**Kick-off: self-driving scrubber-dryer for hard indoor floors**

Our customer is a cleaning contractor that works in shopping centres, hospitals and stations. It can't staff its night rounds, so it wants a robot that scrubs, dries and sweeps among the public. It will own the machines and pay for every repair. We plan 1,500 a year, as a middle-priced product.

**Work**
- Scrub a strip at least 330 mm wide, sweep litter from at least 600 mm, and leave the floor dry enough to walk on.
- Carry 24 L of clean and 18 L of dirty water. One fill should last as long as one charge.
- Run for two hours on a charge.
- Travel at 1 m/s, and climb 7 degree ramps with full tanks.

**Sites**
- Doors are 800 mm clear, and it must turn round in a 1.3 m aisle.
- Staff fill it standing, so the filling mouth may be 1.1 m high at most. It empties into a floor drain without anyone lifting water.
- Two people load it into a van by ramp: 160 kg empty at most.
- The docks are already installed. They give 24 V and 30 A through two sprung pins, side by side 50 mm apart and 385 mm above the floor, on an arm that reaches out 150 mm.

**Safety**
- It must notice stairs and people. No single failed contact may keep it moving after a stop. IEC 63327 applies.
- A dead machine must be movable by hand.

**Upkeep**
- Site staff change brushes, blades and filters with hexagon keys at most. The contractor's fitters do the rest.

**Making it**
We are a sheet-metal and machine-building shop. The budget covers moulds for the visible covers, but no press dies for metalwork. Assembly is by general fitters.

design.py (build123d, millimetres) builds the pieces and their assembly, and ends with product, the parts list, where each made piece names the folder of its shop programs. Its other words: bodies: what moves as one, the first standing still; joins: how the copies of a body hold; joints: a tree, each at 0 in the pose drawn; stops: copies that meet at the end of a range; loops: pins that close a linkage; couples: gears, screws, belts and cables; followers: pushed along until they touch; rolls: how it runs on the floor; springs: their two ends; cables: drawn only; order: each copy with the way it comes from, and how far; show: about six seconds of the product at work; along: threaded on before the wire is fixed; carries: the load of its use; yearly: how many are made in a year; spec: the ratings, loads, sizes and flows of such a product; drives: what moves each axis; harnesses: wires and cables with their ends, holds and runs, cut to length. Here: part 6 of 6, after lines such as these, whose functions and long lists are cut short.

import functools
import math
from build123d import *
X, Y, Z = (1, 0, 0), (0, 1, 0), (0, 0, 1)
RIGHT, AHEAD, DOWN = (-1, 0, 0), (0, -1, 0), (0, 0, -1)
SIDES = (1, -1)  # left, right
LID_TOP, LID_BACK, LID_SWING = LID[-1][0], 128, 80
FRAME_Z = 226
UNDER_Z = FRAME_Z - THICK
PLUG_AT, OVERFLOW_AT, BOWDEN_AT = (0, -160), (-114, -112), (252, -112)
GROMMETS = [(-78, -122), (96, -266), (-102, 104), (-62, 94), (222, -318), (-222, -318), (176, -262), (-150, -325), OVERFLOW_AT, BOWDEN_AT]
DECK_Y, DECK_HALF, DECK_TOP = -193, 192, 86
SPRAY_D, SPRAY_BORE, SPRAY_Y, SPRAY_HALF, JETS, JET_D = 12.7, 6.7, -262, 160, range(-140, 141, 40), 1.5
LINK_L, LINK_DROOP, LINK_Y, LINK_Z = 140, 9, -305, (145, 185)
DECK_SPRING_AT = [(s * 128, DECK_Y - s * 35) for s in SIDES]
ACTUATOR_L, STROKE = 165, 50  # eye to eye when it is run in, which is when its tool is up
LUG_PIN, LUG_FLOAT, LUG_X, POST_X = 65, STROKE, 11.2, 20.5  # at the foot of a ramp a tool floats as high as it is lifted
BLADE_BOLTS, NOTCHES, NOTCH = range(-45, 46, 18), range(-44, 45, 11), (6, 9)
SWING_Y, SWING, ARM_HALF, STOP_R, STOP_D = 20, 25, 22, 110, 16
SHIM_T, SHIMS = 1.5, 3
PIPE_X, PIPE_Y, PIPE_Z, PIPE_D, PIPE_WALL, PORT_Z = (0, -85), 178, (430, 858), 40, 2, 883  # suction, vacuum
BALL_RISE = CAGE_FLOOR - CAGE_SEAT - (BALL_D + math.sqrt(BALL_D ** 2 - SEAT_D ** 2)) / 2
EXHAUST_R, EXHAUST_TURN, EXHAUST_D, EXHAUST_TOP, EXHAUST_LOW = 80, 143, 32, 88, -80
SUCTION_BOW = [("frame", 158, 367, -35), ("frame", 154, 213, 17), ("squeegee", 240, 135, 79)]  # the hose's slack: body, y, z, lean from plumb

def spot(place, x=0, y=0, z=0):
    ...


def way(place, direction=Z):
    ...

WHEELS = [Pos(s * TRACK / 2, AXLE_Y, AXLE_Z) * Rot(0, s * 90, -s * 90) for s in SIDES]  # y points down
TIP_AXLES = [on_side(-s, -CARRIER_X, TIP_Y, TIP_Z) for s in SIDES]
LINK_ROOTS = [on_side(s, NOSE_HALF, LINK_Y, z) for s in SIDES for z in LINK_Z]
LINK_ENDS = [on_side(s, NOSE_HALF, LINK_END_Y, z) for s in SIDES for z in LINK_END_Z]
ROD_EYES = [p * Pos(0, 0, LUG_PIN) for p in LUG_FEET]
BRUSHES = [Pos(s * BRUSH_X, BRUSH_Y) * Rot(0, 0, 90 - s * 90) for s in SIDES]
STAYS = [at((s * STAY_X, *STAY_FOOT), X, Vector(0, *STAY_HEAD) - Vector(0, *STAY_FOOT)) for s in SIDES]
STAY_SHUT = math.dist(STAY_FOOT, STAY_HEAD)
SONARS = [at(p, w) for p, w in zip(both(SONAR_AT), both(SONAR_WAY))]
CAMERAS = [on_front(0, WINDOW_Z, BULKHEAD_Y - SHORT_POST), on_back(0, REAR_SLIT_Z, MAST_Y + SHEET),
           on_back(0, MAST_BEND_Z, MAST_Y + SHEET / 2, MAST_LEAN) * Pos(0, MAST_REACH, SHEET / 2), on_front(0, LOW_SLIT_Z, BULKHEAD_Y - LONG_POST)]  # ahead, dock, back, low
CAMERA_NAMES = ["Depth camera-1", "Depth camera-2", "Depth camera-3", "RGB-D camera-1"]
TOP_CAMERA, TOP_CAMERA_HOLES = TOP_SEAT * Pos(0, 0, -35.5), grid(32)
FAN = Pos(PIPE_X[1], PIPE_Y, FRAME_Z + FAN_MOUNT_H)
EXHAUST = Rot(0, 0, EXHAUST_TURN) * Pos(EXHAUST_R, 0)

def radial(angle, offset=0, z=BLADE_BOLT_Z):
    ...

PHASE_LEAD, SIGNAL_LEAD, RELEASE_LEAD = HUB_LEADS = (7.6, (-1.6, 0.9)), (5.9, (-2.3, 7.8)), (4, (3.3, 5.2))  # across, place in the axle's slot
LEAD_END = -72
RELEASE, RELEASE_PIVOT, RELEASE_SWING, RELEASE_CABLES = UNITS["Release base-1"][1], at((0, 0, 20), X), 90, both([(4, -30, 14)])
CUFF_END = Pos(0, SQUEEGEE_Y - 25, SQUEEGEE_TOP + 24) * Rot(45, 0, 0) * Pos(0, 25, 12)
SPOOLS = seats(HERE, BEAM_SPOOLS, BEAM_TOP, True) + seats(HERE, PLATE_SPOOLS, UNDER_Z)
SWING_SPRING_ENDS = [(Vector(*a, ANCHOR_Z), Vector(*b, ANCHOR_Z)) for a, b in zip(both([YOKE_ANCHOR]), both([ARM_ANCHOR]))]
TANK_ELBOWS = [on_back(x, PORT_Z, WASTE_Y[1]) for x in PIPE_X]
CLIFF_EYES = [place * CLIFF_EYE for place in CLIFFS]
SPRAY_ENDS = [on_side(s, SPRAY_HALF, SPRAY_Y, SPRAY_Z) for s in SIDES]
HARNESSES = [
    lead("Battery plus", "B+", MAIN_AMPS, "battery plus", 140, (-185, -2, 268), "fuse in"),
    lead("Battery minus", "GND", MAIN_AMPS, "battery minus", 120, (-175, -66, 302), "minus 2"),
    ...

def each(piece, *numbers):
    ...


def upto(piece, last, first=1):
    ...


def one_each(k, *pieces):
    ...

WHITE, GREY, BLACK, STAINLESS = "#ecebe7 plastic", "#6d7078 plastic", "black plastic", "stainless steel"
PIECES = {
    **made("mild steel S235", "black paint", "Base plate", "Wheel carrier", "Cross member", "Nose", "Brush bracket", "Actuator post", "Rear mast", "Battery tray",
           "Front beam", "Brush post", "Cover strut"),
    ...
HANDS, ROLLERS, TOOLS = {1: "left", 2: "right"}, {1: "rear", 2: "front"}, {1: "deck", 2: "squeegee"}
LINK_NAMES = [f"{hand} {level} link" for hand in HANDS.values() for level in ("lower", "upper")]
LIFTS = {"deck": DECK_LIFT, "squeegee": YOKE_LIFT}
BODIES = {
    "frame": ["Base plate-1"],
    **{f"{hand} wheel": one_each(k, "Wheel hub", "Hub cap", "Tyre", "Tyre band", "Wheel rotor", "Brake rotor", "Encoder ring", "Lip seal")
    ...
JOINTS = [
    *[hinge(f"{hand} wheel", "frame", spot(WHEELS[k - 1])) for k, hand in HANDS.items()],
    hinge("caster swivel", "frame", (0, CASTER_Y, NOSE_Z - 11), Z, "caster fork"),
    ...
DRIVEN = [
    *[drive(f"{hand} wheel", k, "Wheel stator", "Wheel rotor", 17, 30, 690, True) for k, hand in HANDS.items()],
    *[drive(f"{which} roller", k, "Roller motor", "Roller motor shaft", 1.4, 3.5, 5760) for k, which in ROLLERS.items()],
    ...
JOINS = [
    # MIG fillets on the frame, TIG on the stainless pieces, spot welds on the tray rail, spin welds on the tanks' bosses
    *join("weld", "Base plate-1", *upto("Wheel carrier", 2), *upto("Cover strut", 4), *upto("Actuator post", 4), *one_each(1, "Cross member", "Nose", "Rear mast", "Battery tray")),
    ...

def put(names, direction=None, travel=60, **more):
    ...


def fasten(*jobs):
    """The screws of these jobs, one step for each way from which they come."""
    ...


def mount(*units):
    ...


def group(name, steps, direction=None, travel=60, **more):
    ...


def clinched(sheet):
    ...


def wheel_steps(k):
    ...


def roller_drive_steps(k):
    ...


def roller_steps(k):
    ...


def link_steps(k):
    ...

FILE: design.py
def actuator_steps(k):
    return [*[put(bush, path=[[-8 * s, 0, 0], [0, 0, 260]]) for bush, s in zip(BODIES[f"{TOOLS[k]} slider"], SIDES)],
            put(one_each(k, "Actuator case", "Actuator rod"), Z, 260), put(f"Post pin-{k}", RIGHT, 60),
            put(f"Rod pin-{k}", RIGHT, 40), put(each("E-clip", k, k + 2), Z, 14)]


def cliff_steps(k):
    out, back = way(CLIFF_EYES[k - 1]), way(CLIFF_EYES[k - 1], DOWN)
    return group(f"cliff sensor {k}", [put(f"Cliff bracket-{k}"), put(f"Cliff sensor-{k}", back), put(f"Sensor nut-{k + 2}", back), put(f"Sensor nut-{k}", out)], Z)


def brush_steps(k):
    return [put(one_each(k, "Brush motor", "Brush motor shaft"), path=[[0, 0, 28], [way(BRUSHES[k - 1], X)[0] * 90, 0, 0]]), *fasten(f"brush motor {k}"),
            put(f"Brush hub-{k}", DOWN), put(f"Set screw-{k}", way(BRUSHES[k - 1], X), 20)]


def camera_steps(k):
    return [put(CAMERA_NAMES[k - 1], way(CAMERAS[k - 1]), 30), *fasten(f"camera {k}")]


def tank_nut_steps(first):
    return [put(f"Tank nut-{k}", (s, 0, 0)) for k, s in enumerate(SIDES, first)]


# Axle nuts, set screws and the screws on wheels, deck and brushes go in with medium thread locker
ORDER = [
    # The welded frame
    put("Base plate-1"),
    put(upto("Wheel carrier", 2) + upto("Cover strut", 4) + ["Nose-1"], DOWN), put("Cross member-1", DOWN, 170),
    put("Front beam-1", AHEAD), put(upto("Brush post", 2), DOWN), put(upto("Brush bracket", 2), DOWN),
    put(upto("Actuator post", 4) + ["Rear mast-1", "Battery tray-1"], Z),
    put(upto("Grommet", len(GROMMETS)), Z, 20),
    put(each("Spring seat", 3, 4), DOWN), *fasten("upper seats"),
    put(upto("Cover spool", 2), AHEAD), put(upto("Cover spool", len(SPOOLS), 3), DOWN), *fasten("spools"),
    # Running gear
    *[put(f"Anti-tip {name}-{k}", way(axle, side), 40) for k, axle in enumerate(TIP_AXLES, 1) for name, side in (("wheel", Z), ("screw", Z), ("nut", DOWN))],
    *wheel_steps(1), *wheel_steps(2),
    put(one_each(1, "Caster plate", "Caster fork", "Caster wheel"), DOWN), *fasten("caster"), put(upto("Lock nut", 4), Z, 15), put("Air cushion-1", AHEAD),
    # Roller deck
    *group("deck", [
        *clinched("Deck hood-1"), put("Tray rail-1", DOWN, 80), put("Spray bar-1", Z), put("Deck bracket-1", Z), put(each("Lift lug", 1, 2), Z),
        *group("left deck side", clinched("Deck side-1"), X), *group("right deck side", clinched("Deck side-2"), RIGHT),
        put("Spray elbow-1", path=[[10, 0, 0], [0, 0, 90]]), put("Spray plug-1", path=[[-10, 0, 0], [0, 0, 90]]),
        *[step for k in range(1, 5) for step in link_steps(k)],
        *roller_drive_steps(1), *roller_drive_steps(2),
        put(each("Spring seat", 1, 2), Z), *fasten("lower seats"), put(upto("Deck spring", 2), Z),
    ], DOWN, 230),
    put(each("Pivot screw", 1, 2), X, 20), put(each("Pivot screw", 3, 4), RIGHT, 20),
    *[put(f"Jam nut-{k}", path=[[-10 * way(root)[0], 0, 0], [0, -20, LINK_Z[1] - root.position.Z], [0, -140, 0]]) for k, root in enumerate(LINK_ROOTS, 1)],
    # Squeegee arm
    *group("yoke", [
        put("Squeegee yoke-1"), put(each("Lift lug", 3, 4), Z), put("Bush-9", X), put("Bush-10", RIGHT), put("Wear pad-1", Z),
        put(upto("Swing stop", 2) + upto("Long anchor", 2), Z),
        *group("arm", [put("Squeegee arm-1"), put(["Bush-11", "Pitch screw-1"] + upto("Short anchor", 2), Z), put("Jam nut-10", Z)], Z),
        put("Swing screw-1", Z), put("Jam nut-9", DOWN), put(upto("Swing spring", 2), Z),
    ], DOWN, 120),
    *[put(f"Swing screw-{k}", path=[[-22 * s, 0, 0], [-78 * s, 0, 10], [0, 450, 0]]) for k, s in enumerate(SIDES, 2)],
    *actuator_steps(1), *actuator_steps(2), *brush_steps(1), *brush_steps(2),
    # What stands on the base plate
    *mount("Lidar-1", "Bumper switch-1", "Main switch-1", "Main fuse-1", "Loudspeaker-1"), *cliff_steps(1), *cliff_steps(2), *fasten("cliff brackets"),
    put(upto("Fan mount", 3), Z), *group("blower", [put(["Vacuum motor-1", "Vacuum impeller-1"]), put("Silencer-1", DOWN, 120)], Z, 90), *fasten("fan"),
    *group("fan cuff", [put("Fan cuff-1"), put("Cuff clamp-1", Z), put("Cuff clamp-2", DOWN)], Z),
    *group("dock", [put("Dock block-1"), put(upto("Dock contact", 2), Y), put(upto("Wide washer", 2), AHEAD), put(upto("Nut", 2), AHEAD)], Y), *fasten("dock"),
    put("Pipe clip-1", AHEAD), *fasten("pipe clip"), *camera_steps(2), *camera_steps(3),
    put("Battery-1", Z), put(upto("Lug nut", 2), AHEAD, 15),
    *[step for k in (1, 2) for step in group(f"strap {k}", [put(f"Battery strap-{k}"), put(f"Strap pad-{k}", DOWN)], Z, 230)], *fasten("strap"),
    # Stand and tanks
    *group("left upright", [*clinched("Left upright-1"), put(["Nut plate-1", "Weld nut-1"], X)], Z), *fasten("foot 1"),
    *group("right upright", [*clinched("Right upright-1"), put(["Nut plate-2", "Weld nut-2"], RIGHT)], Z), *fasten("foot 2"),
    *group("shelf", clinched("Tank shelf-1"), AHEAD, 420), *fasten("shelf"), *[put(one_each(k + 1, "Clean shim", "Waste shim"), Z, 560) for k in range(SHIMS)],
    *group("battery bar", [put("Battery bar-1"), put(upto("Battery buffer", 2), RIGHT)], X), *fasten("battery bar"),
    *group("waste tank", [
        put("Waste tank-1"), *tank_nut_steps(3), put(upto("Tank boss", 2), X), put(upto("Drain boss", 2), DOWN), put(upto("Drain seal", 2), DOWN),
        put(["Drain spigot-1", "Transfer elbow-1"], DOWN), put(upto("Pipe seal", 2), Y), put(upto("Tank elbow", 2), Y, 80), put(upto("Riser pipe", 2), DOWN),
        put(["Float cage-1", "Float ball-1"], path=[[0, -18, 0], [0, 0, 220]]), put("Filter bag-1", path=[[0, -14, 0], [0, 0, 320]]),
    ], Z, 620),
    *group("clean tank", [
        put("Clean tank-1"), *tank_nut_steps(1), put(upto("Tank boss", 5, 3), X), put("Floor seal-1", path=[[0, 0, 20], [30, 0, 0], [0, 0, 500]]),
        put("Drain boss-3", DOWN), put("Drain seal-3", DOWN), put("Transfer elbow-2", DOWN), put("Overflow pipe-1", DOWN, 480), put("Tank plug-1", Z, 520),
    ], Z, 800), put(upto("Tank pad", 4), Z, 170), put(each("Tank washer", 1, 3), X), put(each("Tank washer", 2, 4), RIGHT), *fasten("tanks"),
    *group("spout", [put("Overflow spout-1"), put("Overflow elbow-1", X), put("Overflow elbow-2", RIGHT)], path=[[0, 0, -30], [-220, 0, 0]]),
    put("Bulkhead-1", Z, 740), *fasten("bulkhead"),
    put(upto("Port seal", 5), X), put(upto("Strainer", 2) + upto("Float switch", 2), X, 100),
    *group("filters", [
        put("Filter head-1"), put("Filter nipple-1", RIGHT), put("Filter head-2", RIGHT), put("Filter elbow-1", X),
        *group("filter bracket", clinched("Filter bracket-1"), DOWN), *fasten("filter heads"),
    ], path=[[-8.5, 30, 0], [0, 0, 300]]), *fasten("filter bracket"), put("Tank union-1", X), put("Filter elbow-2", path=[[-20, 0, 0], [0, 0, 220]]),
    put(upto("Filter cartridge", 2), Z, 260), put(upto("Filter bowl", 2), Z, 260), put("Plug rod-1", Z, 520),
    put(["Lever switch-1", "Switch plunger-1"], X), *fasten("Lever switch-1"),
    put(["Release base-1", "Release lever-1"], X), *fasten("Release base-1"), *mount("Pump-1", "Pump-2", "Water valve-1"),
    put("Hose bracket-1", X), *fasten("hose bracket"), put(upto("Hose clip", 2), X, 110), *fasten("hose clip"),
    *group("drain hose", [put("Drain hose-1"), put("Hose clamp-1", AHEAD, 20)], path=[[0, 26, 0], [200, 0, 0]]),
    # Electrics
    *mount("Logic breaker-1", "Tool breaker-1", "Minus bar-1", "Contactor-1", "Traction drive-1", "Computer-1", "Router-1"),
    put(upto("Board post", 5) + upto("Short camera post", 2) + upto("Long camera post", 2), AHEAD, 20), put(upto("Board post", 10, 6), RIGHT, 20),
    *camera_steps(1), *camera_steps(4), put("Top camera-1", way(TOP_CAMERA)), *fasten("top camera"),
    put("Controller board-1", AHEAD), *fasten("controller"), put("Motor board-1", RIGHT), *fasten("motor board"),
    *group("left bracket", clinched("Body bracket-1"), X), *group("right bracket", clinched("Body bracket-2"), RIGHT), *fasten("body brackets"),
    # Covers
    *group("body", [
        put("Body-1"), put(["Pane seal-1", "Lens seal-1"], AHEAD), put(["Pane seal-2", "Window seal-1"], Y),
        put(["Small pane-1", "Lens glass-1"], AHEAD), put(["Small pane-2", "Window pane-2"], Y),
        *[put(f"{name}-{k}", way(place)) for k, place in enumerate(SONARS, 1) for name in ("Sonar horn", "Sonar")],
    ], Z, 800), *fasten("body"),
    *group("hood", [
        put("Hood-1"), put(["Window pane-1", "Slit pane-1"], AHEAD), put(["Lens glass-2"] + upto("Insert", 4) + upto("Cover nut", 2), Z),
        put("Floor camera-1", path=[[0, 30, 0], [0, 0, -260]]), put("Well gasket-1", DOWN, 340),
    ], Z, 380), *fasten("hood"),
    put("Handle post-1", X, 90), put("Handle post-2", RIGHT, 90), *[put(f"Stay spacer-{k}", path=[[-20 * s, 0, 0], [0, 0, 50]]) for k, s in enumerate(SIDES, 1)],
    *group("handle", [put("Handle-1"), put(upto("Handle plug", 2), AHEAD, 70)], Y, 250), *fasten("handle"),
    *group("tank cover", [put("Tank cover-1"), put("Tank gasket-1", DOWN)], Z, 90),
    *group("lid", [
        put("Lid-1"), put(upto("Insert", 12, 5) + upto("Tie mount", 2), DOWN),
        put(one_each(1, "Stop button", "Mode button", "Key switch"), Z), put(["Stop nut-1"] + upto("Mode nut", 2), DOWN),
        *[put(one_each(k, "Hinge leaf", "Hinge pin", "Hinge foot"), DOWN) for k in (1, 2)], *fasten("hinge leaves"),
        *[put(one_each(k, "Stay bracket", "Stay bar", "Stay sleeve"), DOWN) for k in (1, 2)], *fasten("stays"),
    ], Z), *fasten("hinge feet"),
    *[put(f"Guide screw-{k}", path=[[-80 * s, 0, 0], [0, 0, 100]]) for k, s in enumerate(SIDES, 3)],
    *[put(f"Star knob-{k}", path=[[0, 0, 17], [-30 * s, 0, 0], [0, 0, 80]]) for k, s in enumerate(SIDES, 3)], put("Screen-1", Z),
    *group("hatch", [put("Hatch-1"), put(upto("Magnet", 2), RIGHT), put("Hatch pull-1", X)], X),
    # Tools and base covers
    *roller_steps(1), *roller_steps(2), *[put(f"Debris tray-{k}", path=[[0, 0, 2], [300 * s, 0, 0]]) for k, s in enumerate(SIDES, 1)],
    put("Rear skirt-1", Y, 320),
    *group("left cover", [put("Left cover-1"), put("Left edge-1", DOWN)], X, 90),
    *group("right cover", [put("Right cover-1"), put("Right edge-1", DOWN)], RIGHT, 90),
    *group("bumper", [put("Bumper-1"), put("Light strip-1", AHEAD, 130), put("Air bumper-1", DOWN)], AHEAD, 180),
    put(upto("Side brush", 2), DOWN), *fasten("side brush 1", "side brush 2"),
    *group("squeegee", [
        put("Squeegee body-1"), put(upto("End seal", 2), DOWN), put(["Inner blade-1", "Outer blade-1"], DOWN), put(["Inner band-1", "Outer band-1"], DOWN),
        *[put(f"Blade {name}-{k}", way(radial(a), side), 70) for k, a in enumerate(BLADE_BOLTS, 1) for name, side in (("bolt", DOWN), ("nut", Z))],
        *[step for k in (1, 2) for step in group(f"trail castor {k}", [put(one_each(k, "Trail fork", "Trail wheel")), put(f"Trail nut-{k}", Z)], DOWN)], put(each("Trail nut", 3, 4), Z),
        put(upto("Guide wheel", 2) + ["Suction cuff-1"], Z), put(upto("Guide screw", 2), Z),
    ], Y, 250),
    put(upto("Star knob", 2), Z, 20),
]



def scrubbing(travel):
    turns = travel * 3.6
    return {"roll": travel, "front roller": 2 * turns, "rear roller": -2 * turns, "left brush": -turns, "right brush": turns, "fan": 4 * turns}

def suction_hose():
    """It is 415 long and lies in a bow, which straightens when the squeegee hangs fully down and swung aside."""
    bow = [[body, (PIPE_X[0], y, z), way(Rot(lean, 0, 0), DOWN)] for body, y, z, lean in SUCTION_BOW]
    return {"d": 35, "finish": "black rubber", "through": [["frame", (PIPE_X[0], PIPE_Y, PIPE_Z[0]), DOWN], *bow, ["squeegee", spot(CUFF_END), way(CUFF_END, DOWN)]]}


def release_cable(k, *points):
    """A Bowden cable from a wheel's brake, up through the base plate ahead of the battery's way, to the lever behind the hatch."""
    wheel, lever = WHEELS[k - 1], RELEASE_CABLES[k - 1]
    way_up = [((x, BOWDEN_AT[1] + lever[0], z), Z) for x, z in ((BOWDEN_AT[0], FRAME_Z), (218, 375))]
    stations = [(spot(wheel, *RELEASE_LEAD[1], LEAD_END), way(wheel, DOWN)), *points, *way_up, (spot(RELEASE, *lever), Z)]
    return {"d": RELEASE_LEAD[0], "finish": BLACK, "through": [["frame", *station] for station in stations]}


TOOLS_DOWN = {f"{tool} {joint}": 0 for tool in LIFTS for joint in ("lift", "float")}
TOOLS_UP = {**TOOLS_DOWN, **{f"{tool} lift": lift for tool, lift in LIFTS.items()}}
TOOLS_FLOATING = {f"{tool} {joint}": s * (lift - STROKE) for tool, lift in LIFTS.items() for joint, s in (("lift", 1), ("float", -1))}

product = {
    "name": "Autonomous floor scrubber",
    "yearly": 1500,
    "pieces": PIECES,
    "bodies": BODIES,
    "joins": JOINS,
    "joints": JOINTS,
    "drives": DRIVEN,
    "stops": [
        {"joint": "squeegee swing", "at": -SWING, "between": ["Squeegee arm-1", "Swing stop-1"]},
        {"joint": "squeegee swing", "at": SWING, "between": ["Squeegee arm-1", "Swing stop-2"]},
        *[{"joint": f"{tool} float", "at": value, "between": [f"Bush-{10 + 2 * k}", f"Lift lug-{2 * k - 1}"]} for k, tool in TOOLS.items() for value in (0, LUG_FLOAT)],
        *[{"joint": "float ball", "at": value, "between": ["Float ball-1", "Float cage-1"]} for value in (0, BALL_RISE)],
        *[{"joint": "brake release", "at": value, "between": ["Release lever-1", "Release base-1"]} for value in (0, RELEASE_SWING)],
        {"joint": "lid", "at": 0, "between": ["Lid-1", "Hood-1"]},
        {"joint": "lid", "at": LID_SWING, "between": ["Stay bar-1", "Stay sleeve-1"]},
    ],
    "loops": [
        *[{"between": [name, "deck"], "at": spot(end, z=3), "axis": X} for name, end in zip(LINK_NAMES[1:], LINK_ENDS[1:])],
        *[{"between": [f"{hand} stay bar", "lid"], "at": spot(STAYS[k - 1], STAY_SHUT), "axis": X} for k, hand in HANDS.items()],
        *[{"between": [f"{tool} rod", f"{tool} slider"], "at": spot(ROD_EYES[k - 1]), "axis": X} for k, tool in TOOLS.items()],
    ],
    "couples": [{"follows": f"{which} roller motor", "drive": f"{which} roller", "between": one_each(k, "Motor pulley", "Roller pulley"), "belt": f"Roller belt-{k}"}
                for k, which in ROLLERS.items()],
    "followers": [{"joint": "switch plunger", "between": ["Switch plunger-1", "Release lever-1"], "toward": 1}],
    "springs": [
        *[{"copy": f"Deck spring-{k}", "from": ["frame", (*p, UNDER_Z - 3)], "to": ["deck", (*p, DECK_TOP + 3)]} for k, p in enumerate(DECK_SPRING_AT, 1)],
        *[{"copy": f"Swing spring-{k}", "from": ["yoke", a], "to": ["squeegee", b]} for k, (a, b) in enumerate(SWING_SPRING_ENDS, 1)],
    ],
    "rolls": {"along": AHEAD, "wheels": [["left wheel", "Tyre-1"], ["right wheel", "Tyre-2"], ["caster wheel", "Caster wheel-1"]]},
    # Rails
    #   24 V, 61 A with every load at its rating (25 + 32 + 4): battery, which the key switches (C8, C13), 80 A fuse, main switch.
    #     The dock's contacts charge the battery through its own port with 30 A.
    #   24 V, 57 A, cut by the contactor: traction drive (25 A), and by a 40 A breaker the motor board: fan 12, rollers 2 x 7.4, pumps 2 x 1.3, valve 0.3,
    #     side brushes 2 x 1.1, in all 32 A. The lifts add 2.6 A for 5 seconds, at a standstill.
    #     The stop button's first contact feeds the coil, and precharges this rail through 10 ohms (BUS+), by which the controller also tells a welded contactor.
    #     Its second contact (SAFE+) feeds the drive's safe torque off input and the motor board's converters, so either contact stops every motor.
    #     The release lever's switch has a contact in series with each, so no motor runs while the brakes are held off by hand.
    #   24 V, 4 A, stays on: 10 A breaker, controller board, and from it computer (C4), coil (C2) and light strip (C11).
    #   12 V, 2 x 0.5 A and 5 V, 0.5 A from the controller board: router (C6), lidar (C12), sonars (C7, C14), cliff sensors (C10, C11). 5 V by USB: cameras, screen.
    # Drivers and inputs; M is a socket of the motor board, C one of the controller board
    #   Hub motors with their brakes, Hall sensors and encoders: traction drive, by the two wheel harnesses. Without power, the lever behind the hatch frees both brakes.
    #   Rollers (M3, M4), deck lift (M5), pumps and valve (M7), side brushes (M8): the harness Tools. Fan (M2), squeegee lift (M6): Fan and squeegee.
    #   Stop and mode buttons, lever switch and key (C8), floats (C9): Floats and buttons. Bumper switch (C10): Left front.
    #   CAN runs from the battery (C13) over both boards (C3, M9) to the traction drive (M10).
    # The ribbed suction hose is glued into riser and cuff; it is drawn as a smooth cord
    "cables": [suction_hose(),
               release_cable(1, ((105, 15, 125), (0, -1, 0.5)), ((195, -68, 165), (1, -0.3, 0.2))),
               release_cable(2, ((-70, 15, 135), (1, -1, 0.5)), ((190, -80, 168), (1, -0.2, 0.2)))],
    "harnesses": HARNESSES,
    "order": ORDER,
    "show": [
        {"light": True, "seconds": 0.2},
        {"move": TOOLS_FLOATING, "seconds": 0.3},
        {"move": {**scrubbing(250), "squeegee swing": 18}, "seconds": 1.5, "steady": True},
        {"move": {**scrubbing(500), "squeegee swing": 0}, "seconds": 1.5, "steady": True},
        {"move": TOOLS_DOWN, "seconds": 0.3},
        {"move": TOOLS_UP, "seconds": 0.8},
        {"move": {"roll": 0}, "seconds": 1.2},
        {"move": {"lid": LID_SWING}, "seconds": 1},
        {"move": {"lid": 0, **TOOLS_DOWN}, "seconds": 1},
    ],
    "carries": [{"on": ["Clean tank-1"], "newtons": 240}, {"on": ["Waste tank-1"], "newtons": 180}],
    "spec": {"size": [860, 700, 1030], "grams": 140000, "volts": 24, "watts": 1200, "run_hours": 2, "flows": [
        {"of": "water", "bar": 2, "in": spot(SPRAY_ENDS[0], 0, 18, 10), "out": (JETS[0], SPRAY_Y, DECK_TOP + 0.6), "bore": JET_D},
        {"of": "air", "in": spot(TANK_ELBOWS[1], z=-64), "out": spot(FAN * EXHAUST, z=EXHAUST_LOW + 54), "bore": 8},
    ]},
}
